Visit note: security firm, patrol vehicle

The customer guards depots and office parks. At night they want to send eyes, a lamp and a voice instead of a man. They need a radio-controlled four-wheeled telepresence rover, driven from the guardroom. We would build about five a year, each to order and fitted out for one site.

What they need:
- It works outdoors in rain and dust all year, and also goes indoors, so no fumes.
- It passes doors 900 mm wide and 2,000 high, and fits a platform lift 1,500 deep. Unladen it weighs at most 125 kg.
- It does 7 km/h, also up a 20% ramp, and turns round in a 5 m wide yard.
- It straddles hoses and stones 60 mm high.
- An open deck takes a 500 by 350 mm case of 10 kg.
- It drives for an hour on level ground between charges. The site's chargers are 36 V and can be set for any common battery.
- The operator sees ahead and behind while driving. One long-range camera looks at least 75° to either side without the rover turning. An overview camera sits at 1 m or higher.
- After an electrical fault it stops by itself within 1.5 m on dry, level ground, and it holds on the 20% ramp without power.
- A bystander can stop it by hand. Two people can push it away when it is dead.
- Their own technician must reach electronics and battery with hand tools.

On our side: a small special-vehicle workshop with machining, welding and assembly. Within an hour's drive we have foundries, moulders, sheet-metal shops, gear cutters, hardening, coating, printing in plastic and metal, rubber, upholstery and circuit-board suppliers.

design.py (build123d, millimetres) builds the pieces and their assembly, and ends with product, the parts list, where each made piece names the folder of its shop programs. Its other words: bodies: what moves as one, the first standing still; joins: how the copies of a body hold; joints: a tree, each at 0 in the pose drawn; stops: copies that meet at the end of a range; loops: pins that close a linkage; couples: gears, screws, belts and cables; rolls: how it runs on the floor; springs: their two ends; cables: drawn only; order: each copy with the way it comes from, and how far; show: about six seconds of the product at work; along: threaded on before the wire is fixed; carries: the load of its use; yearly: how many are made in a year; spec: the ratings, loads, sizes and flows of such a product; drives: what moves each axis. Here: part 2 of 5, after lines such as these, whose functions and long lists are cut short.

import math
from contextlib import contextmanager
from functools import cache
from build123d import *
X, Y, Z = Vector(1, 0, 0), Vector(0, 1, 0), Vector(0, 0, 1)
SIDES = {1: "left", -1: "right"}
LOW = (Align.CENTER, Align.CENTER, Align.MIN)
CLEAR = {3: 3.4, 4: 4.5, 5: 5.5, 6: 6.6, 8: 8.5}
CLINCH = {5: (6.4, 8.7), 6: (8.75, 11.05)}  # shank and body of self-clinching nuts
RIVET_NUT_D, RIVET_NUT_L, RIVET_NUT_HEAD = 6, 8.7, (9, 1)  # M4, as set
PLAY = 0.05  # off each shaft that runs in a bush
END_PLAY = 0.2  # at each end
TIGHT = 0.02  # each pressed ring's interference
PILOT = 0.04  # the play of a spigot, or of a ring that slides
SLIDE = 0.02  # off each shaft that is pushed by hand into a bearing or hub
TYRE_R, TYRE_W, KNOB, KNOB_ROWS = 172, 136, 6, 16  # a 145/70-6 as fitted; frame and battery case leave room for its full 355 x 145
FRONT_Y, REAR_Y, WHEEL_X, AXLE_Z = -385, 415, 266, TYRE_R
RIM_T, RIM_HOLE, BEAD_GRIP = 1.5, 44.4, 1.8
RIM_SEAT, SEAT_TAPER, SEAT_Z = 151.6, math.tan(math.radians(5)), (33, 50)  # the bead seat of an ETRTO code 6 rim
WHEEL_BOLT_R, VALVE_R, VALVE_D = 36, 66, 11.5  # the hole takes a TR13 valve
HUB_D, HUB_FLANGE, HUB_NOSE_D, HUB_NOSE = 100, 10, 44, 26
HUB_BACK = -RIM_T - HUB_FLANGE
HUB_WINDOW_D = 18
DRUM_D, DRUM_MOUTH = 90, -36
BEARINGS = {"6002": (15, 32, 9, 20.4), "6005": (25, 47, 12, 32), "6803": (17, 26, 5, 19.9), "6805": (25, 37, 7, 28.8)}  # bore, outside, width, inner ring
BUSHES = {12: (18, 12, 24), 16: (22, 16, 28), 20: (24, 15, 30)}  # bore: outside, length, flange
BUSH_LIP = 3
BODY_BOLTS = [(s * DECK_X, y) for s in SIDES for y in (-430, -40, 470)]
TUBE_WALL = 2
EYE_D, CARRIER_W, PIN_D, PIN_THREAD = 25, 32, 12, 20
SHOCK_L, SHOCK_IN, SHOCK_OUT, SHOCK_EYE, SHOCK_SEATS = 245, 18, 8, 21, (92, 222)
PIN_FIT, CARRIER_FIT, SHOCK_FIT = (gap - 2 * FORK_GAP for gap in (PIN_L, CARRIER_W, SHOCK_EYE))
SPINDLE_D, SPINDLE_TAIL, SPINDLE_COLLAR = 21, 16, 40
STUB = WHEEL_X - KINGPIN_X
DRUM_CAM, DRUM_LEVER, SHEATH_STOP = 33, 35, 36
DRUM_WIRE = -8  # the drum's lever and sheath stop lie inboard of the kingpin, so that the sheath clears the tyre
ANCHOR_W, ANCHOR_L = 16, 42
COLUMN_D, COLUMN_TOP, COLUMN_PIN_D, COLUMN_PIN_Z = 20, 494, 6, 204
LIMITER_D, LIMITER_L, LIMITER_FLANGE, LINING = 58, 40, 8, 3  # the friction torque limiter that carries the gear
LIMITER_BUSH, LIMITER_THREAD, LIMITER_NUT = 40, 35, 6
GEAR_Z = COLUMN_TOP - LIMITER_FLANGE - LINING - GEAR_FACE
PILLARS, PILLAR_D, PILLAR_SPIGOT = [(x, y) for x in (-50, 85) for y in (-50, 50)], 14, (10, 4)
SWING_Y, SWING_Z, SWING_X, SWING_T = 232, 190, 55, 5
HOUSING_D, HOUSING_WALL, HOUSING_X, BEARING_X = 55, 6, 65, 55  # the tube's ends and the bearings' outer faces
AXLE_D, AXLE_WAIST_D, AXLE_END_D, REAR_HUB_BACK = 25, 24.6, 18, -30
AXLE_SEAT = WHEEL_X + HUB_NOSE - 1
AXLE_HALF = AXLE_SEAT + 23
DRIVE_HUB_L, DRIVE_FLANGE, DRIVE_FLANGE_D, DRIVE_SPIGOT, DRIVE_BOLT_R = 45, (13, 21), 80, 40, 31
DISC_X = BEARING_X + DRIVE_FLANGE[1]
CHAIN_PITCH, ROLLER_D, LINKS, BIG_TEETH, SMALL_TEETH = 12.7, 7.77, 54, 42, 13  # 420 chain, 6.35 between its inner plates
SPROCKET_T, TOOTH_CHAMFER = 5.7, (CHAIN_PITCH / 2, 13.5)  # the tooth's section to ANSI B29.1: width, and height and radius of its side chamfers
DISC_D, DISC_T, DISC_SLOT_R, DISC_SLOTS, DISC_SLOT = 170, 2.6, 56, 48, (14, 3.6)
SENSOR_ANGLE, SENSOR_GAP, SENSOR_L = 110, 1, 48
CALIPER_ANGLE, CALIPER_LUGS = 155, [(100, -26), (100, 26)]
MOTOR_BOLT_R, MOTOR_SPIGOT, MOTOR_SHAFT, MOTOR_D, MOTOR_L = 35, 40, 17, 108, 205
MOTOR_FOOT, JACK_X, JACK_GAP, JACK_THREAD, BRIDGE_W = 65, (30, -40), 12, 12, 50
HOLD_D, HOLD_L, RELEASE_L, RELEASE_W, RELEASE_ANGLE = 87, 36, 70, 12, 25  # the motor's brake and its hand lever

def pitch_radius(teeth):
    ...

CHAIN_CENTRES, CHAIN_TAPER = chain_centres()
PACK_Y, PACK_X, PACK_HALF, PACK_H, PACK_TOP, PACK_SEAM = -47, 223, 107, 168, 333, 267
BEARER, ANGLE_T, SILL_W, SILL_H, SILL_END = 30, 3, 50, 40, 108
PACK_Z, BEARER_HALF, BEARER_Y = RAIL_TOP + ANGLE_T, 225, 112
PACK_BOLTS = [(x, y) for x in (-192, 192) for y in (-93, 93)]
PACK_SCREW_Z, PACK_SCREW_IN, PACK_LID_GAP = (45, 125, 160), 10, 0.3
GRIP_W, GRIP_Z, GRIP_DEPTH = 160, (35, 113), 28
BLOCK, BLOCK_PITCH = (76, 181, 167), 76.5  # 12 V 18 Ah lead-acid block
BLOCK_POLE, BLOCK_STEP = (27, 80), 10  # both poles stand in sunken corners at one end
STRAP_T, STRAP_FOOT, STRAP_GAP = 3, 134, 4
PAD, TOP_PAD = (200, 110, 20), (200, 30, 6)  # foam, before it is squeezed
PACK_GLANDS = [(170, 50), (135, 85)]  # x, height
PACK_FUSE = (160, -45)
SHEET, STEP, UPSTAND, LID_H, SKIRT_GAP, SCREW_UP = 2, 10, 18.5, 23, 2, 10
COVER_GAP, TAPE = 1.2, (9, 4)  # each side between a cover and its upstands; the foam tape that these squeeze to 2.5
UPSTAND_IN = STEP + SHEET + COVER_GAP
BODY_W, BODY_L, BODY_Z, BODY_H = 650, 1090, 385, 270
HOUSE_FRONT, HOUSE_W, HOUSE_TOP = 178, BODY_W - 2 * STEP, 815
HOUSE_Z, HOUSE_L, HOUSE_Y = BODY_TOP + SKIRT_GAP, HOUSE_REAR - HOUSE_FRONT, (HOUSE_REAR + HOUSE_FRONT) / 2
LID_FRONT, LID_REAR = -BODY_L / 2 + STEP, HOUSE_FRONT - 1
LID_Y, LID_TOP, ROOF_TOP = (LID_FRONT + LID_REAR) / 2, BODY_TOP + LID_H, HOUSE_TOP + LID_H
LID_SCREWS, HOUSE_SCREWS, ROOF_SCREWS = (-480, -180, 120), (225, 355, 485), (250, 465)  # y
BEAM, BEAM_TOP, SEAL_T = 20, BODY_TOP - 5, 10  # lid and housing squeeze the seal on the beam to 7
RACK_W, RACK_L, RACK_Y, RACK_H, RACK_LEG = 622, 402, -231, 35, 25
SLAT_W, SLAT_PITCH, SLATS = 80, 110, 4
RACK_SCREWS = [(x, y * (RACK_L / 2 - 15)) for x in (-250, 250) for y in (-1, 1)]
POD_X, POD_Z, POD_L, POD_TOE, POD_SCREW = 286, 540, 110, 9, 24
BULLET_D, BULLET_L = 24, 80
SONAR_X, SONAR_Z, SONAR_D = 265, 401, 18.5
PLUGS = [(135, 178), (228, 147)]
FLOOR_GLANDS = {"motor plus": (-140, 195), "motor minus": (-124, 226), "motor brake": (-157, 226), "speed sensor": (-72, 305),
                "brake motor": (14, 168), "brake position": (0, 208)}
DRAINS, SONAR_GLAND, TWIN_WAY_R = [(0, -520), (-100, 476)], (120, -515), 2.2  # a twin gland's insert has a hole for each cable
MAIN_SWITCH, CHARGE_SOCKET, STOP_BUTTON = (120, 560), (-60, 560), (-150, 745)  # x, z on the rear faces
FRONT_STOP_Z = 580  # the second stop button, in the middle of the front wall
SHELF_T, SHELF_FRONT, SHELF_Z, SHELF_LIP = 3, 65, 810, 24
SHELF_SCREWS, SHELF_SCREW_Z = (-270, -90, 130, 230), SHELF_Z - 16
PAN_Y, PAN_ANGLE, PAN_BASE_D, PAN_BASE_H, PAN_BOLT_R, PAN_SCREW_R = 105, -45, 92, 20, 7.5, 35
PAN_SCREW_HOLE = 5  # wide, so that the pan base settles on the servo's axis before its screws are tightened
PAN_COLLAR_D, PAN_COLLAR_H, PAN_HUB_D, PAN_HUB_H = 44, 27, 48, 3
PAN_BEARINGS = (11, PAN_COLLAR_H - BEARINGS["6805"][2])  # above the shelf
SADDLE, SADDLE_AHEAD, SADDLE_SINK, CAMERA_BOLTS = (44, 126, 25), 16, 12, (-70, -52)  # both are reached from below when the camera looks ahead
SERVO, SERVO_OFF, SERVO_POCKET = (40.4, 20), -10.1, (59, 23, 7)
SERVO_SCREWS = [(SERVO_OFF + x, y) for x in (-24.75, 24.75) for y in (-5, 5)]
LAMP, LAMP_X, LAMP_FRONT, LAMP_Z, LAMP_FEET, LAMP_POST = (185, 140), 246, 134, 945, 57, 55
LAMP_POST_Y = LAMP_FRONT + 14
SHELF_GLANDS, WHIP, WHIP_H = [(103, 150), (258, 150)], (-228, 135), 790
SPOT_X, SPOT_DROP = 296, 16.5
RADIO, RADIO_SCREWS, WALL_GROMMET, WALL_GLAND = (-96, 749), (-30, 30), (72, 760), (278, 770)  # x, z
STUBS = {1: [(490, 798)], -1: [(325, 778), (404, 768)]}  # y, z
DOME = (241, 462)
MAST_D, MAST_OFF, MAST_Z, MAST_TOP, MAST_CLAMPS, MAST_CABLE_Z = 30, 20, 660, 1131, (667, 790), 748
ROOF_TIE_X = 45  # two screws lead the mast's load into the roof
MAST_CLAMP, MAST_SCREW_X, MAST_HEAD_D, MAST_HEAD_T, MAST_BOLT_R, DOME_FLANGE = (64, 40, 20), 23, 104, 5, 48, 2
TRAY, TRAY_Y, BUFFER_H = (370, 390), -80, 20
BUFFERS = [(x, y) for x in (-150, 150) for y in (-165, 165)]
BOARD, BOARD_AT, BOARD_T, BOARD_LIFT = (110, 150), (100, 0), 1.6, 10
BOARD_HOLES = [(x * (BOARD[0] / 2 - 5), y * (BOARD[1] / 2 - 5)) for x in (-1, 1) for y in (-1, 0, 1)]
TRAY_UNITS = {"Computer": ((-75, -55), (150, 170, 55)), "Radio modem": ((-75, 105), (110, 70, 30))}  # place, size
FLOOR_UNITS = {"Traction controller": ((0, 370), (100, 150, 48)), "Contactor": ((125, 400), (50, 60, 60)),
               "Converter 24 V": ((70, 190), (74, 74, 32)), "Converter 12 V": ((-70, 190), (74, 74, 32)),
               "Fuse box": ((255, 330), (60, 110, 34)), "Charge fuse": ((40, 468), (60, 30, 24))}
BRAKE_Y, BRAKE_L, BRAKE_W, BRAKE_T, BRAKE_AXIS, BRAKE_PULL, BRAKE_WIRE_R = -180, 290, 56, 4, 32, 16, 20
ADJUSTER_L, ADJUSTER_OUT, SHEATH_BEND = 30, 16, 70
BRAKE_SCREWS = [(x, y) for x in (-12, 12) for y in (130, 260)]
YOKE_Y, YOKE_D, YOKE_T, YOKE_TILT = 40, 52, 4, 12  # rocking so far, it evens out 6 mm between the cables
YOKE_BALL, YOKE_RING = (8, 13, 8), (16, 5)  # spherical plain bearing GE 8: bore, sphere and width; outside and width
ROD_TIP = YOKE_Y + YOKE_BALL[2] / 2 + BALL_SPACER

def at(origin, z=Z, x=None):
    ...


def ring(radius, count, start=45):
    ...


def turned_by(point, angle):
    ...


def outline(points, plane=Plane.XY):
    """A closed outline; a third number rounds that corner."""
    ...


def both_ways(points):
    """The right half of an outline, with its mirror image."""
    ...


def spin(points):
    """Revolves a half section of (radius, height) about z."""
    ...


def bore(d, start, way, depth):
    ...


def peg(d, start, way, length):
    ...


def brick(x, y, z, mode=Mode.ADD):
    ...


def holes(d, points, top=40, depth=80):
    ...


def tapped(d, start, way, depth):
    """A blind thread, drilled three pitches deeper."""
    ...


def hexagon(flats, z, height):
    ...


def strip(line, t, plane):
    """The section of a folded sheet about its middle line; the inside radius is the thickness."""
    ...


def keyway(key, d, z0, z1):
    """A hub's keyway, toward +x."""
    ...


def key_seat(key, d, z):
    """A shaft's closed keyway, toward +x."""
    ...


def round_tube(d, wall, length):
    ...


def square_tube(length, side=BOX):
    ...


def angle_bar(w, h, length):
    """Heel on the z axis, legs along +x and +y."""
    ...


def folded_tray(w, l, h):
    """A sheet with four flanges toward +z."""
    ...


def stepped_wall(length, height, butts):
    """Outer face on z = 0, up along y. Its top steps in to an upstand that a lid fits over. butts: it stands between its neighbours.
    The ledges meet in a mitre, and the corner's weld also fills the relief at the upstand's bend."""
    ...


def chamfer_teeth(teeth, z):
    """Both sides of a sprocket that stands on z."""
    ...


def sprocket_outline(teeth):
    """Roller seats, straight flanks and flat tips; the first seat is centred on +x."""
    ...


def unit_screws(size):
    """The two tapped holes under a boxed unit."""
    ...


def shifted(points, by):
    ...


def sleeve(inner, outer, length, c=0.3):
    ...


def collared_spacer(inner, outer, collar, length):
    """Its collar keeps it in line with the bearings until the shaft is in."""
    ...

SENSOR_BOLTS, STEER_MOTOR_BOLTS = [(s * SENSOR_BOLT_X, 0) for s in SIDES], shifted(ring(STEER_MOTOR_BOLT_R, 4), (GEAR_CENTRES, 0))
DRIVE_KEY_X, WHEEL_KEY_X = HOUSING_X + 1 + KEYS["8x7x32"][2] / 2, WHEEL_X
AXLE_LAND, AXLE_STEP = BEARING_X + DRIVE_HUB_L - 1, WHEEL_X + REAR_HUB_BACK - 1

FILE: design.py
def make_rear_axle():
    """Only its middle, under the bearings and the drive hubs, is ground to a sliding fit; the wheel nuts clamp the inner rings."""
    r, waist, small = (AXLE_D - SLIDE) / 2, AXLE_WAIST_D / 2, (AXLE_END_D - SLIDE) / 2
    end = [(r, AXLE_LAND), (waist, AXLE_LAND + 1), (waist, AXLE_STEP - 1), (waist - 1, AXLE_STEP), (small, AXLE_STEP), (small, AXLE_SEAT - 2.5),
           (small - 0.5, AXLE_SEAT - 2), (7, AXLE_SEAT - 2), (7, AXLE_HALF - 1.4), (5.6, AXLE_HALF), (0, AXLE_HALF)]
    with BuildPart() as axle:
        spin(end + [(x, -z) for x, z in reversed(end)])
        for s in SIDES:
            key_seat("8x7x32", AXLE_D, s * DRIVE_KEY_X)
            key_seat("6x6x25", AXLE_END_D, s * WHEEL_KEY_X)
    return axle.part


def make_bearing_spacer():
    """The axle lifts its collar 0.4 clear of the housing."""
    return collared_spacer(AXLE_D + 0.2, 30, HOUSING_D - 2 * HOUSING_WALL - 1, 2 * (BEARING_X - BEARINGS["6005"][2]))


def make_axle_sleeve():
    return sleeve(AXLE_D, 30, WHEEL_X + REAR_HUB_BACK - BEARING_X - DRIVE_HUB_L)


def make_drive_hub():
    """Carries the sprocket on the left and the brake disc on the right."""
    r, (low, high), big, spigot = AXLE_D / 2, DRIVE_FLANGE, DRIVE_FLANGE_D / 2, DRIVE_SPIGOT / 2
    with BuildPart() as hub:
        spin([(r + 0.5, 0), (15.9, 0), (17.5, 1.6), (17.5, low), (big - 0.5, low), (big, low + 0.5), (big, high - 0.5), (big - 0.5, high), (spigot, high),
              (spigot, DRIVE_HUB_L - 1), (spigot - 1, DRIVE_HUB_L), (r + 0.5, DRIVE_HUB_L), (r, DRIVE_HUB_L - 0.5), (r, 0.5)])
        keyway("8x7x32", AXLE_D, 0, DRIVE_HUB_L)
        holes(6, ring(DRIVE_BOLT_R, 4))
    return hub.part


def make_rear_hub():
    r, nose, big = AXLE_END_D / 2, HUB_NOSE_D / 2, HUB_D / 2
    with BuildPart() as hub:
        spin([(r + 0.5, REAR_HUB_BACK), (17, REAR_HUB_BACK), (18, REAR_HUB_BACK + 1), (18, HUB_BACK), (big - 1, HUB_BACK), (big, HUB_BACK + 1),
              (big, -RIM_T - 1), (big - 1, -RIM_T), (nose, -RIM_T), (nose, HUB_NOSE - 1), (nose - 1, HUB_NOSE), (r + 0.5, HUB_NOSE),
              (r, HUB_NOSE - 0.5), (r, REAR_HUB_BACK + 0.5)])
        keyway("6x6x25", AXLE_END_D, REAR_HUB_BACK, HUB_NOSE)
        holes(8, ring(WHEEL_BOLT_R, 4))
        holes(HUB_WINDOW_D, ring(WHEEL_BOLT_R, 4, 0))
    return hub.part


SPROCKET_WINDOWS = 57


def sprocket_blank():
    with BuildPart() as sprocket:
        with BuildSketch():
            add(sprocket_outline(BIG_TEETH))
            with PolarLocations(SPROCKET_WINDOWS, 4):
                SlotOverall(40, 20, rotation=90, mode=Mode.SUBTRACT)
        extrude(amount=SPROCKET_T)
        holes(DRIVE_SPIGOT + 0.2, [(0, 0)])
        holes(CLEAR[6], ring(DRIVE_BOLT_R, 4))
    return sprocket.part


def make_axle_sprocket():
    with BuildPart() as sprocket:
        add(sprocket_blank())
        chamfer_teeth(BIG_TEETH, 0)
    return sprocket.part


def make_brake_disc():
    """The speed sensor's two channels read its ring of slots: 5.6 mm of road a count, and the direction."""
    with BuildPart() as disc:
        with BuildSketch():
            Circle(DISC_D / 2)
            with PolarLocations(DISC_SLOT_R, DISC_SLOTS):
                SlotOverall(*DISC_SLOT, mode=Mode.SUBTRACT)
        extrude(amount=DISC_T)
        holes(DRIVE_SPIGOT + 0.2, [(0, 0)])
        holes(CLEAR[6], ring(DRIVE_BOLT_R, 4))
        holes(6, ring(76, DISC_SLOTS // 2, 0))
    return disc.part


BRAKE_WIRES = ring(BRAKE_WIRE_R, 3, 90)  # about the actuator's rod: rear, left front, right front


def make_brake_bracket():
    """Carries the brake actuator; its turned end holds the three cables' adjusters. It hangs under the floor, turned over about y."""
    with BuildPart() as bracket:
        line = [(BRAKE_L, BRAKE_T / 2), (BRAKE_T / 2, BRAKE_T / 2), (BRAKE_T / 2, BRAKE_AXIS + BRAKE_WIRE_R + 12)]
        extrude(strip(line, BRAKE_T, Plane.YZ), BRAKE_W / 2, both=True)
        holes(CLEAR[5], BRAKE_SCREWS)
        holes(32, [(0, y) for y in (170, 220)])
        for x, z in BRAKE_WIRES:
            bore(CLEAR[8], (x, 0, BRAKE_AXIS + z), Y, BRAKE_T)
    return bracket.part


def make_brake_yoke():
    """Rocks on a ball at the origin. The front wires' nipples and the rear sheath's ferrule bear on its back, level with the ball's centre,
    so each takes a third of the pull."""
    r, seat = (YOKE_RING[0] - TIGHT) / 2, -YOKE_RING[1] / 2
    with BuildPart() as yoke:
        spin([(7.25, -YOKE_T), (12, -YOKE_T), (12, 0), (YOKE_D / 2, 0), (YOKE_D / 2, YOKE_T), (r + 0.5, YOKE_T), (r, YOKE_T - 0.5), (r, seat), (7.25, seat)])
        holes(5.5, BRAKE_WIRES)
    return yoke.part


# ---------------------------------------------------------------- battery case
PACK_SCREW_X = PACK_X - PACK_SCREW_IN
FUSE_SIZE = (34, 70, 26)


def make_battery_trough():
    y = PACK_HALF - SHEET / 2
    with BuildPart() as trough:
        extrude(strip([(-y, PACK_H), (-y, SHEET / 2), (y, SHEET / 2), (y, PACK_H)], SHEET, Plane.YZ), PACK_X, both=True)
        holes(CLINCH[6][0], PACK_BOLTS, 3, 4)
        holes(CLINCH[5][0], [(s * STRAP_FOOT, 0) for s in SIDES])
        holes(CLEAR[4], shifted(unit_screws(FUSE_SIZE), PACK_FUSE))
        for s in SIDES:
            for z in PACK_SCREW_Z:
                bore(CLEAR[4], (s * PACK_SCREW_X, -PACK_HALF, z), Y, 2 * PACK_HALF)
        for x, z in PACK_GLANDS:
            bore(20.2, (x, PACK_HALF, z), -Y, SHEET)
    return trough.part


def make_battery_end():
    """Outer face on z = 0, with the recessed grip."""
    half, (low, high), wall, deep = PACK_HALF - SHEET, GRIP_Z, 3, 2 * PACK_SCREW_IN
    with BuildPart() as end:
        extrude(outline(both_ways([(half, SHEET, 3), (half, PACK_H)])), deep, dir=Z)
        extrude(outline(both_ways([(half - wall, SHEET + wall, 3), (half - wall, PACK_H - wall, 3)]), Plane.XY.offset(wall)), deep, dir=Z, mode=Mode.SUBTRACT)
        for grow, mode in ((wall, Mode.ADD), (0, Mode.SUBTRACT)):
            mouth = outline(both_ways([(GRIP_W / 2 + grow, low - grow, 5), (GRIP_W / 2 + grow, high + grow, 5)]))
            floor = outline(both_ways([(GRIP_W / 2 - 8 + grow, low + 24 - grow, 5), (GRIP_W / 2 - 8 + grow, high + grow, 5)]), Plane.XY.offset(GRIP_DEPTH + grow))
            loft([mouth, floor], mode=mode)
        for s in SIDES:
            for z in PACK_SCREW_Z:
                brick((s * half, s * (half - 17)), (z - 6, z + 6), (0, PACK_SCREW_IN + 6))
                bore(3.3, (s * half, z, PACK_SCREW_IN), -s * X, 14)
    return end.part


def make_battery_lid():
    with BuildPart() as lid:
        add(folded_tray(2 * (PACK_X + PACK_LID_GAP + SHEET), 2 * (PACK_HALF + PACK_LID_GAP + SHEET), PACK_TOP - PACK_SEAM))
        for s in SIDES:
            bore(CLEAR[4], (s * PACK_SCREW_X, -PACK_X, PACK_TOP - PACK_Z - PACK_SCREW_Z[-1]), Y, 2 * PACK_X)
    return lid.part


def make_battery_pad():
    with BuildPart() as pad:
        Box(*PAD, align=LOW)
    return pad.part


def make_strap_pad():
    with BuildPart() as pad:
        Box(*TOP_PAD, align=LOW)
    return pad.part


STRAP_HIGH = BLOCK[2] + STRAP_GAP + STRAP_T


def make_battery_strap():
    """Top on z = 0, legs toward +z."""
    x, foot = 2 * BLOCK_PITCH - BLOCK[0] / 2 + STRAP_T / 2, STRAP_HIGH - STRAP_T / 2
    with BuildPart() as strap:
        extrude(strip(both_ways([(STRAP_FOOT + 8, foot), (x, foot), (x, STRAP_T / 2)]), STRAP_T, Plane.XZ), 20, both=True)
        holes(CLEAR[5], [(s * STRAP_FOOT, 0) for s in SIDES], 200, 60)
    return strap.part


# ---------------------------------------------------------------- body; a wall's x runs to the left as seen from outside
def side_wall(s):
    with BuildPart() as wall:
        add(stepped_wall(BODY_L, BODY_H, False))
        holes(RIVET_NUT_D, [(-s * y, BODY_H + SCREW_UP) for y in LID_SCREWS + HOUSE_SCREWS])
        brick((-s * (LID_REAR - 4), -s * (HOUSE_FRONT + 4)), (BODY_H - 5, BODY_H + UPSTAND), (STEP - 2, 2 * STEP), Mode.SUBTRACT)
    return wall.part


def make_left_wall():
    return side_wall(1)


def make_right_wall():
    return side_wall(-1)


def end_wall():
    with BuildPart() as wall:
        add(stepped_wall(BODY_W, BODY_H, True))
        holes(12, [(s * POD_X, POD_Z - BODY_Z) for s in SIDES])
        holes(CLEAR[4], [(s * POD_X, POD_Z - BODY_Z + k * POD_SCREW) for s in SIDES for k in (-1, 1)])
    return wall.part


def make_front_wall():
    with BuildPart() as wall:
        add(end_wall())
        holes(SONAR_D, [(s * SONAR_X, SONAR_Z - BODY_Z) for s in SIDES])
        holes(22.3, [(0, FRONT_STOP_Z - BODY_Z)])
    return wall.part


def make_rear_wall():
    with BuildPart() as wall:
        add(end_wall())
        holes(22.3, [(MAIN_SWITCH[0], MAIN_SWITCH[1] - BODY_Z)])
        holes(20.2, [(CHARGE_SOCKET[0], CHARGE_SOCKET[1] - BODY_Z)])
        holes(CLEAR[5], [(s * MAST_SCREW_X, MAST_CLAMPS[0] - BODY_Z) for s in SIDES])
    return wall.part


def make_floor():
    with BuildPart() as floor:
        Box(BODY_W - 2 * SHEET, BODY_L - 2 * SHEET, SHEET, align=LOW)
        holes(CLEAR[6], BODY_BOLTS + shifted(PILLARS, (0, FRONT_Y)) + shifted(BUFFERS, (0, TRAY_Y)))
        holes(44, [(0, FRONT_Y)])
        holes(16.2, [*FLOOR_GLANDS.values(), SONAR_GLAND])
        holes(12, DRAINS)
        holes(32.2, PLUGS)
        holes(CLEAR[5], shifted(BRAKE_SCREWS, (0, BRAKE_Y)))
        holes(CLEAR[4], [p for place, size in FLOOR_UNITS.values() for p in shifted(unit_screws(size), place)])
    return floor.part


def make_deck_beam():
    return square_tube(BODY_W - 2 * SHEET, BEAM)


def make_deck_seal():
    """Lies under the seam between deck lid and housing; its ears lead the rain out through the notches in the side walls."""
    with BuildPart() as seal:
        Box(BODY_W - 2 * (UPSTAND_IN + SHEET), BEAM, SEAL_T, align=LOW)
        brick((-HOUSE_W / 2 - SHEET, HOUSE_W / 2 + SHEET), (LID_REAR - 4 - HOUSE_FRONT, 4), (0, SEAL_T))
    return seal.part


def make_deck_lid():
    """Top on z = 0; it is fitted turned over about y."""
    with BuildPart() as lid:
        add(folded_tray(HOUSE_W, LID_REAR - LID_FRONT, LID_H - SKIRT_GAP))
        for y in LID_SCREWS:
            bore(CLEAR[4], (-BODY_W / 2, y - LID_Y, LID_H - SCREW_UP), X, BODY_W)
        holes(CLINCH[5][0], shifted(RACK_SCREWS, (0, RACK_Y - LID_Y)))
    return lid.part


def mitred_angle(length):
    with BuildPart() as bar:
        add(angle_bar(RACK_LEG, RACK_H, length))
        plan = [(0, -length / 2), (RACK_LEG, RACK_LEG - length / 2), (RACK_LEG, length / 2 - RACK_LEG), (0, length / 2)]
        extrude(outline(plan, Plane.XZ), RACK_H, both=True, mode=Mode.INTERSECT)
    return bar.part


def make_rack_side():
    return mitred_angle(RACK_L)


def make_rack_end():
    with BuildPart() as bar:
        add(mitred_angle(RACK_W))
        for x, y in RACK_SCREWS[1::2]:
            bore(CLEAR[5], (RACK_L / 2 - y, -1, x), Y, 5)
    return bar.part


SLAT_L = RACK_L - 2 * ANGLE_T - 14


def make_rack_slat():
    with BuildPart() as slat:
        Box(SLAT_W, ANGLE_T, SLAT_L)
    return slat.part


def house_side(s):
    height = HOUSE_TOP - HOUSE_Z
    with BuildPart() as wall:
        add(stepped_wall(HOUSE_L, height, False))
        holes(CLEAR[4], [(s * (HOUSE_Y - y), SCREW_UP - SKIRT_GAP) for y in HOUSE_SCREWS])
        holes(RIVET_NUT_D, [(s * (HOUSE_Y - y), height + SCREW_UP) for y in ROOF_SCREWS])
        holes(6.5, [(s * (HOUSE_Y - y), z - HOUSE_Z) for y, z in STUBS[s]])  # SMA bulkhead holes
    return wall.part


def make_housing_left():
    return house_side(1)


def make_housing_right():
    return house_side(-1)


def make_housing_front():
    spot = lambda x, z: (-x, z - HOUSE_Z)
    with BuildPart() as wall:
        add(stepped_wall(HOUSE_W, HOUSE_TOP - HOUSE_Z, True))
        holes(CLEAR[5], [spot(x, SHELF_SCREW_Z) for x in SHELF_SCREWS])
        holes(CLEAR[4], [spot(RADIO[0] + x, RADIO[1]) for x in RADIO_SCREWS])
        holes(30, [spot(*WALL_GROMMET)])
        holes(16.2, [spot(*WALL_GLAND)])
    return wall.part


def make_housing_rear():
    with BuildPart() as wall:
        add(stepped_wall(HOUSE_W, HOUSE_TOP - HOUSE_Z, True))
        holes(CLEAR[5], [(s * MAST_SCREW_X, z - HOUSE_Z) for s in SIDES for z in MAST_CLAMPS])
        holes(RIVET_NUT_D, [(s * ROOF_TIE_X, HOUSE_TOP + SCREW_UP - HOUSE_Z) for s in SIDES])
        holes(12, [(0, MAST_CABLE_Z - HOUSE_Z)])
        holes(22.3, [(STOP_BUTTON[0], STOP_BUTTON[1] - HOUSE_Z)])
    return wall.part


def make_roof():
    """Top on z = 0; it is fitted turned over about y."""
    with BuildPart() as roof:
        add(folded_tray(HOUSE_W - 2 * STEP, HOUSE_L - 2 * STEP, LID_H - SKIRT_GAP))
        for y in ROOF_SCREWS:
            bore(CLEAR[4], (-BODY_W / 2, y - HOUSE_Y, LID_H - SCREW_UP), X, BODY_W)
        for s in SIDES:
            bore(CLEAR[4], (s * ROOF_TIE_X, 0, LID_H - SCREW_UP), Y, HOUSE_L)
        holes(16.2, [(-DOME[0], DOME[1] - HOUSE_Y)])
    return roof.part


def make_shelf():
    """Top on z = 0 and origin on the pan axis; it is fitted turned over about y."""
    t, front, rear = SHELF_T, SHELF_FRONT - PAN_Y, HOUSE_FRONT - PAN_Y
    spot = lambda x, y: (-x, y - PAN_Y)
    with BuildPart() as shelf:
        extrude(strip([(front + t / 2, SHELF_LIP), (front + t / 2, t / 2), (rear - t / 2, t / 2), (rear - t / 2, SHELF_LIP)], t, Plane.YZ), HOUSE_W / 2, both=True)
        with Locations((-SERVO_OFF, 0)):
            Box(SERVO[0] + 0.6, SERVO[1] + 0.6, 3 * t, mode=Mode.SUBTRACT)
        holes(CLEAR[3], [(-x, y) for x, y in SERVO_SCREWS])
        holes(PAN_SCREW_HOLE, ring(PAN_SCREW_R, 3, 90))
        holes(CLEAR[6], [spot(LAMP_X + s * LAMP_FEET, LAMP_POST_Y) for s in SIDES])
        holes(16.2, [spot(*p) for p in SHELF_GLANDS + [WHIP]])
        for x in SHELF_SCREWS:
            bore(CLINCH[5][0], (-x, rear, SHELF_Z - SHELF_SCREW_Z), -Y, t)
        bore(8.2, (-SPOT_X, front, SPOT_DROP), Y, t)
    return shelf.part


def make_equipment_tray():
    with BuildPart() as tray:
        add(folded_tray(*TRAY, 16))
        holes(CLEAR[6], BUFFERS)
        holes(CLEAR[4], [p for place, size in TRAY_UNITS.values() for p in shifted(unit_screws(size), place)])
        holes(4.2, shifted(BOARD_HOLES, BOARD_AT))
    return tray.part


def make_vehicle_board():
    with BuildPart() as board:
        Box(*BOARD, BOARD_T, align=LOW)
        holes(3.2, BOARD_HOLES)
    return board.part


POD_WAY = Z.rotate(Axis.Y, POD_TOE)


def make_camera_pod():
    """Stands on z = 0 and looks a little toward +x."""
    r = BULLET_D / 2 + 0.3
    with BuildPart() as pod:
        with BuildSketch(Plane.XZ.rotated((0, POD_TOE, 0))):
            with BuildLine():
                Polyline((15, POD_L), (10.5, POD_L), (10.5, POD_L - 4), (r, POD_L - 4), (r, -8), (38, -8), (38, 12))
                ThreePointArc((38, 12), (36.8, 18), (33, 22))
                ThreePointArc((33, 22), (36.5, 36), (30, 56))
                ThreePointArc((30, 56), (31.5, 72), (26.5, 94))
                ThreePointArc((26.5, 94), (22, 103), (15, POD_L))
            make_face()
            add(outline([(r + 3, -9), (33, -9), (33, 10), (29, 20), (26, 56), (25, 78, 4), (r + 3, 84, 2)]), mode=Mode.SUBTRACT)
        revolve(axis=Axis((0, 0, 0), POD_WAY))
        split(bisect_by=Plane.XY)
        for s in SIDES:
            brick((-6, 6), (s * (r + 2), s * 34), (0, 16))
        holes(3.3, [(0, s * POD_SCREW) for s in SIDES], 14, 14)
    return pod.part


def make_pan_base():
    """Two bearings are pressed in from its two sides, against the shoulder between them."""
    _, seat, width, _ = BEARINGS["6805"]
    r, big, collar, h, top, (low, high) = (seat - TIGHT) / 2, PAN_BASE_D / 2, PAN_COLLAR_D / 2, PAN_BASE_H, PAN_COLLAR_H, PAN_BEARINGS
    with BuildPart() as base:
        spin([(19, 0), (big, 0), (big, h - 8), (big - 8, h), (collar, h), (collar, top), (r + 0.5, top), (r, top - 0.5), (r, high), (r - 2, high),
              (r - 2, low + width), (r, low + width), (r, low), (19, low - 1)])
        with BuildSketch():
            with Locations((SERVO_OFF, 0)):
                RectangleRounded(*SERVO_POCKET[:2], 3.5)
        extrude(amount=SERVO_POCKET[2], mode=Mode.SUBTRACT)
        for x, y in ring(PAN_SCREW_R, 3, 90):
            tapped(4, (x, y, 0), Z, 8)
    return base.part


SPLINE_D, HORN, HORN_Z = 5.9, (18, 7, 3), 7  # the servo's 25-tooth output and its two-armed horn, above the shelf
HORN_SLOT = (HORN[0] + 2 * PLAY, HORN[1] + PLAY, HORN[2] + 1)  # the horn centres the hub both ways
WAVE_HIGH, CIRCLIP_T, CIRCLIP_GROOVE, CIRCLIP_SLOT = 1.2, 1.2, 23.9, 1.3  # DIN 471, 25 x 1.2
CIRCLIP_Z = PAN_BEARINGS[0] - WAVE_HIGH - CIRCLIP_T


def make_pan_hub():
    """z = 0 is the shoulder on the upper bearing, which is pressed on. The lower one slides, so that a wave washer on the circlip preloads both.
    The servo's horn lies in the slot in its foot."""
    d, _, width, inner = BEARINGS["6805"]
    r, seat, big, low, clip = (d - PILOT / 2) / 2, (d + TIGHT / 2) / 2, PAN_HUB_D / 2, HORN_Z - 0.5 - PAN_COLLAR_H, CIRCLIP_Z - PAN_COLLAR_H
    with BuildPart() as hub:
        spin([(0, low), (r - 0.4, low), (r, low + 0.4), (r, clip), (CIRCLIP_GROOVE / 2, clip), (CIRCLIP_GROOVE / 2, clip + CIRCLIP_SLOT), (r, clip + CIRCLIP_SLOT),
              (r, -width - 1), (seat, -width - 0.5), (seat, 0), (inner / 2 - 0.2, 0), (inner / 2 - 0.2, 1), (big, 1), (big, PAN_HUB_H - 0.5), (big - 0.5, PAN_HUB_H), (0, PAN_HUB_H)])
        with BuildSketch(Plane.XY.offset(low)):
            SlotOverall(*HORN_SLOT[:2])
        extrude(amount=HORN_SLOT[2], mode=Mode.SUBTRACT)
        for s in SIDES:
            tapped(4, (s * PAN_BOLT_R, 0, PAN_HUB_H), -Z, 9)
    return hub.part


def make_camera_saddle():
    w, l, h = SADDLE
    with BuildPart() as saddle:
        with BuildSketch():
            with Locations((0, -SADDLE_AHEAD)):
                RectangleRounded(w, l, 4)
        extrude(amount=h)
        hub = [(0, s * PAN_BOLT_R) for s in SIDES]
        holes(CLEAR[4], hub)
        holes(8, hub, h, SADDLE_SINK)
        holes(CLEAR[6], [(0, y) for y in CAMERA_BOLTS])
    return saddle.part


def make_lamp_post():
    return sleeve(CLEAR[6], 16, LAMP_POST)


def make_mast():
    with BuildPart() as mast:
        add(round_tube(MAST_D, TUBE_WALL, MAST_TOP - MAST_Z))
        bore(12, (0, 0, MAST_CABLE_Z - MAST_Z), -Y, MAST_D)
    return mast.part


def make_mast_clamp():
    w, l, h = MAST_CLAMP
    with BuildPart() as clamp:
        extrude(outline(both_ways([(w / 2, -MAST_OFF), (w / 2, l - MAST_OFF, 10)])), h, dir=Z)
        holes(MAST_D + 0.1, [(0, 0)])
        for s in SIDES:
            tapped(5, (s * MAST_SCREW_X, -MAST_OFF, h / 2), Y, 11)
        bore(6, (0, 0, h / 2), X, w)
    return clamp.part


DOME_SCREWS = ring(MAST_BOLT_R, 6, 30)


def make_mast_head():
    """z = 0 stands on the mast; the spigot is bonded into it."""
    r, big = MAST_D / 2 - TUBE_WALL - 0.1, MAST_HEAD_D / 2
    with BuildPart() as head:
        spin([(6, -20), (r - 1, -20), (r, -19), (r, 0), (big - 1, 0), (big, 1), (big, MAST_HEAD_T), (6, MAST_HEAD_T)])
        holes(3, DOME_SCREWS)
    return head.part


# ---------------------------------------------------------------- standard parts
def shank(d, length):
    c = 0.12 * d
    return [(0, -length), (d / 2 - c, -length), (d / 2, c - length), (d / 2, 0)]


def socket(flats, top, depth):
    with BuildSketch(Plane.XY.offset(top), mode=Mode.PRIVATE) as sketch:
        RegularPolygon(flats / 2, 6, major_radius=False)
    extrude(sketch.sketch, -depth, mode=Mode.SUBTRACT)


@cache
def cap_screw(d, length):
    head, key = {3: (5.5, 2.5), 4: (7, 3), 5: (8.5, 4), 6: (10, 5), 8: (13, 6)}[d]
    with BuildPart() as screw:
        spin(shank(d, length) + [(head / 2, 0), (head / 2, 0.9 * d), (head / 2 - 0.1 * d, d), (0, d)])
        socket(key, d, 0.55 * d)
    return screw.part


@cache
def button_screw(d, length):
    head, high, key = {3: (5.7, 1.65, 2), 4: (7.6, 2.2, 2.5), 5: (9.5, 2.75, 3), 6: (10.5, 3.3, 4), 8: (14, 4.4, 5)}[d]
    with BuildPart() as screw:
        spin(shank(d, length) + [(head / 2, 0), (head / 2, 0.15 * high), (0.4 * head, 0.6 * high), (0.65 * key, high), (0, high)])
        socket(key, high, 0.6 * high)
    return screw.part


@cache
def hex_bolt(d, length):
    flats, high = {6: (10, 4), 8: (13, 5.3)}[d]
    with BuildPart() as bolt:
        spin(shank(d, length) + [(0, 0)])
        hexagon(flats, 0, high)
    return bolt.part


@cache
def set_screw(d, length):
    with BuildPart() as screw:
        spin(shank(d, length) + [(0, 0)])
        socket(d / 2, 0, 0.4 * d)
    return screw.part


def make_tapping_screw():
    with BuildPart() as screw:
        spin([(0, -13), (0.4, -13), (2.1, -9.6), (2.1, 0), (4, 0), (4, 2), (2.6, 3.5), (0, 3.5)])
        for w, l in ((4.4, 1), (1, 4.4)):
            brick((-w / 2, w / 2), (-l / 2, l / 2), (1.6, 4), Mode.SUBTRACT)
    return screw.part


NUTS = {3: (5.5, 2.4, 4), 4: (7, 2.9, 5), 6: (10, 5.2, 7), 8: (13, 6.8, 9.2), 12: (18, 10.8, 14.4), 14: (21, 12.8, 17)}  # flats, metal, overall


@cache
def lock_nut(d):
    flats, metal, high = NUTS[d]
    with BuildPart() as nut:
        hexagon(flats, 0, metal)
        spin([(0, metal), (0.47 * flats, metal), (0.4 * flats, high), (0, high)])
        holes(d, [(0, 0)])
    return nut.part


@cache
def thin_nut(d, flats, high):
    with BuildPart() as nut:
        hexagon(flats, 0, high)
        holes(d, [(0, 0)])
    return nut.part


WASHERS = {6: (6.4, 12, 1.6), 12: (13, 24, 2.5), 14: (15, 28, 2.5)}


def washer(d):
    inner, outer, thick = WASHERS[d]
    return round_tube(outer, (outer - inner) / 2, thick)


def clinch_nut(d):
    neck, body = CLINCH[d]
    with BuildPart() as nut:
        spin([(d / 2, -0.9), (neck / 2, -0.9), (neck / 2, 0), (body / 2, 0), (body / 2, CLINCH_H[d]), (d / 2, CLINCH_H[d])])
    return nut.part


CLINCH_H = {5: 2, 6: 4.08}

def make_rivet_nut():
    """Its head stands in the gap between upstand and cover."""
    r, (head, high) = RIVET_NUT_D / 2, RIVET_NUT_HEAD
    with BuildPart() as nut:  # without the collar that its neck folds to
        spin([(2.35, high), (head / 2 - 0.6, high), (head / 2, 0.4), (head / 2, 0), (r, 0), (r, 0.4 - RIVET_NUT_L), (r - 0.4, -RIVET_NUT_L), (2, -RIVET_NUT_L),
              (2, -4.2), (2.35, -4.2)])
    return nut.part


def inner_ring(name):
    d, _, width, shoulder = BEARINGS[name]
    return round_tube(shoulder, (shoulder - d) / 2, width)


def outer_ring(name):
    """With its balls and seals."""
    _, outside, width, shoulder = BEARINGS[name]
    a, b, lip = shoulder / 2 + 0.05, outside / 2, outside / 2 - 2.2
    with BuildPart() as race:
        spin([(a, 0.3), (lip, 0.3), (lip, 0), (b, 0), (b, width), (lip, width), (lip, width - 0.3), (a, width - 0.3)])
    return race.part


def flanged_bush(d):
    seat, length, flange = BUSHES[d]
    outside, low = seat + 2 * TIGHT, BUSH_LIP - length  # r7 in an H7 seat
    with BuildPart() as bush:
        spin([(d / 2, low), (outside / 2 - 0.4, low), (outside / 2, low + 0.4), (outside / 2, 0), (flange / 2, 0), (flange / 2, BUSH_LIP),
              (d / 2 + 0.4, BUSH_LIP), (d / 2, BUSH_LIP - 0.4)])
    return bush.part


def cable_gland(d, flats, high, way, ways=((0, 0),)):
    with BuildPart() as gland:
        spin([(0, -8), (d / 2, -8), (d / 2, 0), (0.45 * flats, 0), (0.45 * flats, 5.5), (0.56 * flats, 5.5), (0.56 * flats, high - 6), (0.4 * flats, high), (0, high)])
        hexagon(flats, 0, 3.5)
        holes(way, ways)
    return gland.part


def grommet(hole, way, outside, lip):
    with BuildPart() as ring_:
        spin([(way / 2, lip), (outside / 2, lip, lip / 2), (outside / 2, 0), (hole / 2, 0), (hole / 2, -SHEET), (hole / 2 + 0.7, -SHEET),
              (hole / 2 - 0.5, -SHEET - lip), (way / 2, -SHEET - lip)])
    return ring_.part


WALL_LEADS = dict(zip(("servo", "whip", "radio", "floodlight", "camera supply", "zoom camera"), zip((3, 4, 4, 5, 3, 3), ring(7.5, 5, 90) + [(0, 0)])))  # diameter, place


def make_sealing_grommet():
    """Its sunken web grips each lead in a hole of its own."""
    with BuildPart() as seal:
        add(grommet(30, 24, 37, 2.2))
        peg(24, (0, 0, 0), -Z, SHEET + 2.2)
        for d, place in WALL_LEADS.values():
            holes(d, [place])
    return seal.part


MAST_SLEEVE = MAST_OFF - MAST_D / 2 + 2 * TUBE_WALL


def make_sleeved_grommet():
    """Its sleeve bridges the gap to the mast, and lines the hole in it"""
    with BuildPart() as seal:
        add(grommet(12, 4, 16, 1.6))
        peg(12, (0, 0, -SHEET - 1), -Z, MAST_SLEEVE - 1)
        holes(4, [(0, 0)])
    return seal.part


def make_drain_valve():
    """Its lips open to water from above, and shut against spray from below."""
    with BuildPart() as valve:
        add(grommet(12, 6, 16, 1))
        with BuildSketch(Plane.XY.offset(-SHEET - 1)):
            Circle(4.5)
        with BuildSketch(Plane.XY.offset(-SHEET - 9)):
            Ellipse(5, 1)
        loft()
    return valve.part


def cover_seal(w, l, open_end):
    """Foam tape round the inside of a cover of that size."""
    (wide, thick), w, l = TAPE, w - 3 * SHEET, l - 3 * SHEET
    with BuildPart() as seal:
        Box(w, l, thick, align=LOW)
        brick((wide - w / 2, w / 2 - wide), (wide - l / 2, l if open_end else l / 2 - wide), (0, thick), Mode.SUBTRACT)
    return seal.part


def make_cable_adjuster():
    with BuildPart() as adjuster:
        spin(shank(8, ADJUSTER_L) + [(0, 0)])
        hexagon(10, 0, 8)
        holes(5.2, [(0, 0)])  # the sheath ends on a step in the head, and only the 2 mm wire goes on
    return adjuster.part


def tube_plug(d, square=False):
    """Its ribbed shank is a little wider than the tube's bore."""
    shank = 1.025 * (d - 2 * TUBE_WALL)
    with BuildPart() as plug:
        for size, corner, length in ((d, 3, 3), (shank, 3, -10)):
            with BuildSketch():
                RectangleRounded(size, size, corner) if square else Circle(size / 2)
            extrude(amount=length)
        chamfer(plug.faces().sort_by(Axis.Z)[-1].edges() + plug.faces().sort_by(Axis.Z)[0].edges(), 1.2)
        bore(shank - 5, (0, 0, 0), -Z, 10)
    return plug.part


def make_rubber_buffer():
    with BuildPart() as buffer:
        Cylinder(10, BUFFER_H, align=LOW)
        bore(6, (0, 0, 0), Z, 8)
        bore(6, (0, 0, BUFFER_H), -Z, 8)
    return buffer.part


# ---------------------------------------------------------------- bought units of the running gear
def tread_line(crown, side):
    """From the side wall over the crown to the other side wall."""
    half = [(crown - 28, side - 2), (crown - 16, side - 8), (crown - 7.5, side - 19), (crown - 2.5, side - 35), (crown, 14)]
    return half + [(r, -z) for r, z in reversed(half)]


def make_tyre():
    half, carcass = TYRE_W / 2, TYRE_R - KNOB
    bead = [(RIM_SEAT / 2 - BEAD_GRIP - (SEAT_Z[1] - z) * SEAT_TAPER, z) for z in (46.5, 36)]
    chevron = [(14, 0), (-3, 25), (-15, 22), (-10, 11), (-4, 0), (-10, -11), (-15, -22), (-3, -25)]
    shoulder = [(16, 17), (6, 40), (4, 54), (0, 72), (-17, 72), (-13, 47), (-8, 30), (4, 12)]
    knobs = []
    for lugs, angle in (([chevron], 0), ([shoulder, [(u, -v) for u, v in reversed(shoulder)]], 7)):
        with BuildPart() as row:
            extrude(outline(tread_line(TYRE_R - 0.2, half + 2) + [(130, -half), (130, half)], Plane.XZ), 20, both=True)
            with BuildSketch(Plane.YZ.offset(143)):
                for points in lugs:
                    Polygon(*points, align=None)
            extrude(amount=40, mode=Mode.INTERSECT)
        knobs.append(row.part.rotate(Axis.Z, angle))
    with BuildPart() as tyre:
        with BuildSketch(Plane.XZ):
            with BuildLine():
                outside, inside = tread_line(carcass, half), tread_line(carcass - 8, half - 7)
                Polyline(outside)
                Polyline(inside)
                for s, end in ((1, 0), (-1, -1)):
                    ThreePointArc(outside[end], (112, s * (half - 1)), (90, s * 57))
                    Polyline([(r, s * z) for r, z in ((90, 57), (85.5, 50.4), (78.5, 49), *bead, (96, 48), (110, 59))] + [inside[end]])
            make_face()
            with Locations([(126, s * (half - 0.6)) for s in SIDES]):  # the rib round each side wall
                Circle(1.5)
        revolve(axis=Axis.Z)
        with PolarLocations(0, KNOB_ROWS):
            add(knobs)
    return tyre.part


def make_valve():
    with BuildPart() as valve:
        spin([(0, -4.5), (7.5, -4.5), (7.5, -2.2), (VALVE_D / 2, -2.2), (VALVE_D / 2, 0.7), (6.3, 0.7), (3.8, 11), (4.8, 11), (4.8, 20), (0, 20)])
    return valve.part


def shock_eye(z):
    with Locations(at((0, 0, z), Y)):
        Cylinder(11, SHOCK_FIT - 2 * END_PLAY)
        Cylinder(PIN_D / 2, SHOCK_EYE, mode=Mode.SUBTRACT)


PISTON_Z, PISTON_L = 126, 10


def make_shock_body():
    """The foot's eye is the origin; the piston's travel ends at the floor and the gland."""
    seat = SHOCK_SEATS[0]
    with BuildPart() as body:
        spin([(0, 8), (8, 8), (8, 18), (12, 22), (12, seat - 9), (18, seat - 9), (18, seat - 4), (23, seat - 4), (23, seat), (12, seat), (12, 152), (5.03, 152),
              (5.03, PISTON_Z + PISTON_L + SHOCK_OUT), (9, PISTON_Z + PISTON_L + SHOCK_OUT), (9, PISTON_Z - SHOCK_IN), (0, PISTON_Z - SHOCK_IN)])
        shock_eye(0)
    return body.part


def make_shock_rod():
    cap = SHOCK_SEATS[1]
    with BuildPart() as rod:
        spin([(0, PISTON_Z), (8.97, PISTON_Z), (8.97, PISTON_Z + PISTON_L), (5, PISTON_Z + PISTON_L), (5, cap - 22), (9, cap - 22), (12, cap), (23, cap),
              (23, cap + 3), (8, cap + 5), (8, SHOCK_L - 8), (0, SHOCK_L - 8)])
        shock_eye(SHOCK_L)
    return rod.part


def coil(wire, outside, turns):
    low, high = SHOCK_SEATS[0] + wire / 2, SHOCK_SEATS[1] - wire / 2
    with BuildPart() as spring:  # without its closed and ground end turns
        with BuildLine() as path:
            helix = Helix((high - low) / turns, high - low, (outside - wire) / 2, (0, 0, low))
        with BuildSketch(Plane(helix @ 0, z_dir=helix % 0)):
            Circle(wire / 2)
        sweep(path=path.line, is_frenet=True)
    return spring.part


DRUM_BOSS, CALIPER_WIRE = DRUM_WIRE + 2.7, 40.7  # the end of the cam's boss, and the middle of the caliper's lever


def drum_brake(side):
    """Back plate with its shoes; z runs along the spindle from the kingpin, and two lugs at its back form the slot for the anchor."""
    z, shoe, nose = SPINDLE_COLLAR, DRUM_D / 2 - 0.4, STUB + HUB_BACK
    with BuildPart() as plate:
        spin([(7.55, z), (52, z), (52, z + 3), (shoe - 6, z + 3), (shoe - 6, z + 6), (shoe, z + 6), (shoe, nose - 3), (shoe - 6, nose - 3), (shoe - 6, z + 9),
              (10, z + 9), (10, nose), (7.55, nose)])
        for s in SIDES:
            brick((-ANCHOR_L - 2, 14 - ANCHOR_L), (s * (ANCHOR_W / 2 + 0.3), s * (ANCHOR_W / 2 + 10)), (z - 7, z))
        peg(16, (DRUM_CAM, 0, DRUM_BOSS), Z, z - DRUM_BOSS)
        bore(10.05, (DRUM_CAM, 0, DRUM_BOSS), Z, 20)
        tip, stop = DRUM_CAM + DRUM_LEVER, -side * SHEATH_STOP
        peg(12, (35, stop, 6), Z, z - 6)
        brick((35, tip + 5), (stop - 4, stop + 4), (6, 16.5))
        brick((tip - 10, tip + 5), (stop - 4, stop + 4), (DRUM_WIRE - 5, 6))
        bore(5.5, (tip, stop - 5, DRUM_WIRE), Y, 10)
    return plate.part


def brake_lever(length, shaft):
    with BuildPart() as lever:
        with BuildSketch():
            with Locations((length / 2, 0)):
                SlotCenterToCenter(length, 13)
        extrude(amount=-5)
        peg(10, (0, 0, 0), Z, shaft)
    return lever.part


CALIPER_CAM, CALIPER_TOP, CALIPER_LEVER = 80, 38, 45


def make_caliper():
    """The axle is the origin, the brake plate's face z = 0."""
    disc = DISC_X - SWING_X - SWING_T
    with BuildPart() as caliper:
        with BuildSketch():
            with Locations((CALIPER_LUGS[0][0], 0)):
                SlotCenterToCenter(2 * CALIPER_LUGS[1][1], 18, rotation=90)
        extrude(amount=6)
        extrude(outline([(66, -18, 14), (108, -18, 6), (108, 18, 6), (66, 18, 14)], Plane.XY.offset(2)), CALIPER_TOP - 2, dir=Z)
        bore(DISC_D + 4, (0, 0, disc - 0.4), Z, DISC_T + 0.8)
        holes(CLEAR[6], CALIPER_LUGS)
        bore(10.05, (CALIPER_CAM, 0, CALIPER_TOP), -Z, 12)
        tip = CALIPER_CAM + CALIPER_LEVER
        extrude(outline([(104, 0), (tip + 5, 0, 5), (tip + 5, SHEATH_STOP), (tip - 5, SHEATH_STOP), (tip - 5, 12), (104, 12)], Plane.XY.offset(30)), 7, dir=Z)
        brick((tip - 5, tip + 5), (SHEATH_STOP - 4, SHEATH_STOP + 4), (30, 46))
        bore(5.5, (tip, SHEATH_STOP - 5, CALIPER_WIRE), Y, 10)
    return caliper.part


def make_drive_motor():
    """The reducer's face is z = 0, and its foot is toward -y."""
    r = MOTOR_D / 2
    with BuildPart() as motor:
        spin([(0, -MOTOR_L), (r - 6, -MOTOR_L), (r, 4 - MOTOR_L), (r, 16 - MOTOR_L), (r - 2, 16 - MOTOR_L), (r - 2, -76), (r, -76), (r, -62), (45, -60),
              (45, 0), (MOTOR_SPIGOT / 2, 0), (MOTOR_SPIGOT / 2, 4), (0, 4)])
        bore(MOTOR_SHAFT + 0.05, (0, 0, 4), -Z, 24)
        for x, y in ring(MOTOR_BOLT_R, 4):
            bore(6, (x, y, 0), -Z, 14)
        brick((-r - 16, -r + 6), (-16, 16), (4 - MOTOR_L, 28 - MOTOR_L))  # terminal box; its leads leave downward
        brick((-12, 12), (-MOTOR_FOOT, -40), (JACK_X[1] - SWING_X - 10, JACK_X[0] - SWING_X + 10))
        for x in JACK_X:
            bore(8, (0, -MOTOR_FOOT, x - SWING_X), Y, JACK_THREAD)
    return motor.part


def make_motor_brake():
    """Springs close it, and its coil opens it. z = 0 is its outer face, where two lugs stop the hand lever."""
    r, lug = HOLD_D / 2, RELEASE_W / 2 + 3
    with BuildPart() as brake:
        spin([(0, -HOLD_L), (r, -HOLD_L), (r, -2), (r - 2, 0), (0, 0)])
        bore(10.05, (0, 0, 0), -Z, 12)
        for x, y in ((34, lug), turned_by((34, -lug), -RELEASE_ANGLE)):
            peg(6, (x, y, 0), Z, 4)
    return brake.part


def make_release_lever():
    """Pulled up, its cam holds the brake open, so that the rover can be pushed, and opens the switch that lets it drive."""
    with BuildPart() as lever:
        with BuildSketch(Plane.XY.offset(END_PLAY)):
            Circle(RELEASE_W)
            with Locations((RELEASE_L / 2, 0)):
                SlotCenterToCenter(RELEASE_L, RELEASE_W)
        extrude(amount=3)
        peg(10, (0, 0, END_PLAY), -Z, 12)
    return lever.part


PINION_Z = DISC_X + SPROCKET_T / 2 - SWING_X


def make_drive_shaft():
    with BuildPart() as shaft:
        peg(MOTOR_SHAFT, (0, 0, -20), Z, 64)
        brick((0, MOTOR_SHAFT / 2 + 2), (-2.5, 2.5), (12, 42))  # its 5 mm key
    return shaft.part


def make_motor_sprocket():
    with BuildPart() as sprocket:
        extrude(sprocket_outline(SMALL_TEETH), SPROCKET_T / 2, both=True)
        chamfer_teeth(SMALL_TEETH, -SPROCKET_T / 2)
        peg(33, (0, 0, 0), Z, 18)
        holes(MOTOR_SHAFT, [(0, 0)])
        brick((0, MOTOR_SHAFT / 2 + 2.3), (-2.5, 2.5), (-10, 20), Mode.SUBTRACT)
        bore(6, (0, 0, 13), X, 20)
    return sprocket.part


CHAIN_RUN = CHAIN_CENTRES * math.cos(CHAIN_TAPER) / CHAIN_PITCH
CHAIN_START = 90 - math.degrees(CHAIN_TAPER)


def chain_pins():
    """Clockwise from the top of the large sprocket, with the small one on +x."""
    big, small, wrap = pitch_radius(BIG_TEETH), pitch_radius(SMALL_TEETH), SMALL_TEETH * (0.5 - CHAIN_TAPER / math.pi)
    on = lambda radius, angle: X.rotate(Axis.Z, angle) * radius
    far, pins = X * CHAIN_CENTRES, []
    for k in range(LINKS):
        if k < CHAIN_RUN:
            pins.append(on(big, CHAIN_START) + on(k * CHAIN_PITCH, CHAIN_START - 90))
        elif k < CHAIN_RUN + wrap:
            pins.append(far + on(small, CHAIN_START - (k - CHAIN_RUN) * 360 / SMALL_TEETH))
        elif k < 2 * CHAIN_RUN + wrap:
            pins.append(far + on(small, -CHAIN_START) - on((k - CHAIN_RUN - wrap) * CHAIN_PITCH, 90 - CHAIN_START))
        else:
            pins.append(on(big, -CHAIN_START - (k - 2 * CHAIN_RUN - wrap) * 360 / BIG_TEETH))
    return pins


def make_chain():
    pins = chain_pins()
    links = [at((p + q) / 2, Z, q - p) for p, q in zip(pins, pins[1:] + pins[:1])]
    with BuildPart() as chain:
        for first, z in ((0, 3.2), (1, 4.8)):
            for s in SIDES:
                with BuildSketch(Plane.XY.offset(s * z)):
                    with Locations(links[first::2]):
                        SlotCenterToCenter(CHAIN_PITCH, 11)
                extrude(amount=s * 1.5)
        with Locations(pins):
            Cylinder(ROLLER_D / 2, 7)
            Cylinder(2, 14.6)
    return chain.part


def make_speed_sensor():
    return round_bar(12, SENSOR_L)


def round_bar(d, length):
    with BuildPart() as bar:
        Cylinder(d / 2, length, align=LOW)
    return bar.part


def make_angle_sensor():
    """Its recess centres it on the flange of the column's bush."""
    with BuildPart() as sensor:
        Cylinder(20, 13, align=LOW)
        bore(BUSHES[12][2] + 2 * PILOT, (0, 0, 0), Z, 5)
        holes(3, SENSOR_BOLTS, 8, 8)
    return sensor.part


LIMITER_GEAR = GEAR_Z - COLUMN_TOP  # the limiter's z = 0 is the back of its flange


def make_limiter_hub():
    """With its flange, one lining and the bush."""
    r, big, bush, neck, face = COLUMN_D / 2, LIMITER_D / 2, (LIMITER_BUSH - PLAY) / 2, LIMITER_THREAD / 2, -LIMITER_FLANGE - LINING
    with BuildPart() as hub:
        spin([(r + 0.5, 0), (big - 0.5, 0), (big, -0.5), (big, -LIMITER_FLANGE), (big - 0.5, -LIMITER_FLANGE), (big - 0.5, face), (bush, face),
              (bush, LIMITER_GEAR + 0.5), (neck, LIMITER_GEAR + 0.5), (neck, 1 - LIMITER_L), (neck - 1, -LIMITER_L), (r + 0.5, -LIMITER_L), (r, 0.5 - LIMITER_L), (r, -0.5)])
        keyway("6x6x25", COLUMN_D, -LIMITER_L, 0)
        bore(5, (0, 0, -LIMITER_FLANGE / 2), -Y, big)
    return hub.part


def make_limiter_nut():
    """With the other lining, the pressure ring and the disc springs, as set."""
    big, neck, low = LIMITER_D / 2, LIMITER_THREAD / 2, 0.5 - LIMITER_L
    ring_z, springs = LIMITER_GEAR - LINING, low + LIMITER_NUT
    with BuildPart() as nut:
        spin([(neck + 0.2, LIMITER_GEAR), (big - 0.5, LIMITER_GEAR), (big - 0.5, ring_z), (big, ring_z), (big, ring_z - 3), (big - 2, ring_z - 3),
              (big - 2, ring_z - 4.5), (neck + 4, springs), (neck + 0.2, springs)])
        hexagon(46, low, LIMITER_NUT)
        holes(LIMITER_THREAD, [(0, 0)])
    return nut.part


ROD_D, ROD_PISTON, ACTUATOR_END, ACTUATOR_MOTOR_X = 16, 125, 280, -36


def make_brake_actuator():
    """In the brake bracket's coordinates; its motor lies beside its tube."""
    z = BRAKE_AXIS
    with BuildPart() as actuator:
        peg(30, (0, 85, z), Y, 160)
        for _, y in BRAKE_SCREWS[:2]:
            brick((-20, 20), (y - 12, y + 12), (BRAKE_T, z))
        brick((ACTUATOR_MOTOR_X - 22, 20), (242, ACTUATOR_END), (BRAKE_T, z + 20))
        peg(38, (ACTUATOR_MOTOR_X, 172, z), Y, 70)
        bore(ROD_D + 0.06, (0, 85, z), Y, ROD_PISTON - 85)
        bore(22, (0, ROD_PISTON, z), Y, 10 + BRAKE_PULL)
        holes(5, BRAKE_SCREWS, BRAKE_T + 9, 9)
    return actuator.part


def make_brake_rod():
    with BuildPart() as rod:
        peg(ROD_D, (0, ROD_TIP, BRAKE_AXIS), Y, ROD_PISTON - ROD_TIP)
        peg(21.9, (0, ROD_PISTON, BRAKE_AXIS), Y, 10)
        bore(8, (0, ROD_TIP, BRAKE_AXIS), Y, 12)
    return rod.part


def make_yoke_ball():
    d, sphere, width = YOKE_BALL
    with BuildPart() as ball:
        Sphere(sphere / 2)
        Box(sphere, sphere, width, mode=Mode.INTERSECT)
        holes(d, [(0, 0)])
    return ball.part


def make_yoke_ring():
    with BuildPart() as race:
        Cylinder(YOKE_RING[0] / 2, YOKE_RING[1])
        Sphere(YOKE_BALL[1] / 2 + 0.03, mode=Mode.SUBTRACT)
    return race.part


# ---------------------------------------------------------------- bought electrical units
def make_battery():
    w, l, h = BLOCK
    with BuildPart() as block:
        with BuildSketch():
            RectangleRounded(w, l, 4)
        extrude(amount=h)
        for s in SIDES:
            brick((s * (BLOCK_POLE[0] - 11), s * w), (BLOCK_POLE[1] - 11, l), (h - BLOCK_STEP, h), Mode.SUBTRACT)
            peg(12, (s * BLOCK_POLE[0], BLOCK_POLE[1], h - BLOCK_STEP), Z, 8)
    return block.part


def boxed_unit(size, fins=0, studs=()):
    """A case on two M4 screws, with cooling fins or terminal studs on top."""
    w, l, h = size
    with BuildPart() as unit:
        with BuildSketch():
            RectangleRounded(w, l, 4)
        extrude(amount=h)
        if fins:
            with Locations((0, 0, h)), GridLocations(w / (fins + 1), 1, fins, 1):
                Box(w / (fins + 1) - 3, l, 12, mode=Mode.SUBTRACT)
        for x, y in studs:
            peg(12, (x, y, h), Z, 10)
        holes(4, unit_screws(size), 9, 9)
    return unit.part


FUSE_STUDS, CONTACTOR_STUDS = [(0, -22), (0, 22)], [(-14, 0), (14, 0)]
SOCKET_DROP, PLUG_L, PLUG_NUT_L = 34, 126, 28
PLUS_D, MINUS_D, COUPLING_L = 30, 24, 18  # plus has its pin on the plug and minus on the socket, so the two can't be crossed


def power_socket(d, reach):
    """Hangs under the floor, whose underside is z = 0. Its coupling reaches so far up into it, or down out of it."""
    with BuildPart() as body:
        spin([(0, 26), (6, 26), (6, 14), (16, 14), (16, 0), (23, 0), (23, -6), (20, -6), (20, -SOCKET_DROP), (d / 2, -SOCKET_DROP),
              (d / 2, reach - SOCKET_DROP), (0, reach - SOCKET_DROP)])
    return body.part


def power_plug(d, reach):
    """Hangs from z = 0."""
    ribs = [p for k in range(4) for p in ((27 - 1.6 * k, -62 - 13 * k), (27 - 1.6 * k, -72 - 13 * k), (24.5 - 1.6 * k, -73 - 13 * k))]
    with BuildPart() as plug:
        spin([(0, reach), (d / 2, reach), (d / 2, 0), (26, 0), (28, -4), (28, -58), *ribs, (19, -PLUG_L), (0, -PLUG_L)])
    return plug.part


def make_plug_nut():
    with BuildPart() as nut:
        spin([(5.2, 0), (19.5, 0), (19.5, -PLUG_NUT_L, 4), (5.2, -PLUG_NUT_L)])
    return nut.part


def make_main_switch_barrel():
    with BuildPart() as barrel:
        spin([(0, -20), (11, -20), (11, 0), (14.75, 0), (14.75, 11), (8, 11), (8, 20), (4, 20), (4, 8), (0, 8)])
    return barrel.part


def make_main_switch_handle():
    with BuildPart() as handle:
        peg(28, (0, 0, 20), Z, 5)
        peg(8, (0, 0, 20), -Z, 10)
        extrude(outline(both_ways([(5, -24, 4), (5, 24, 4)]), Plane.XY.offset(25)), 14, dir=Z)
    return handle.part


def make_main_switch_contacts():
    with BuildPart() as block:
        brick((-20, 20), (-16, 16), (-50, -14))
        bore(22, (0, 0, -14), -Z, 6)
    return block.part


def make_charge_socket():
    with BuildPart() as body:
        spin([(0, -22), (10, -22), (10, 0), (13, 0), (13, 12, 2), (0, 12)])
    return body.part


def make_sonar():
    with BuildPart() as sonar:
        r = SONAR_D / 2 - 0.1
        spin([(0, -20), (r, -20), (r, -6), (r + 0.5, -SHEET), (r, -SHEET), (r, 0), (11, 0), (10.5, 2), (7.5, 2.5), (7.5, 2), (0, 2)])
    return sonar.part


def make_bullet_camera():
    with BuildPart() as camera:
        spin([(0, -BULLET_L), (BULLET_D / 2, -BULLET_L), (BULLET_D / 2, 0), (9, 0), (7, 1.5), (0, 2.5)])
    return camera.part
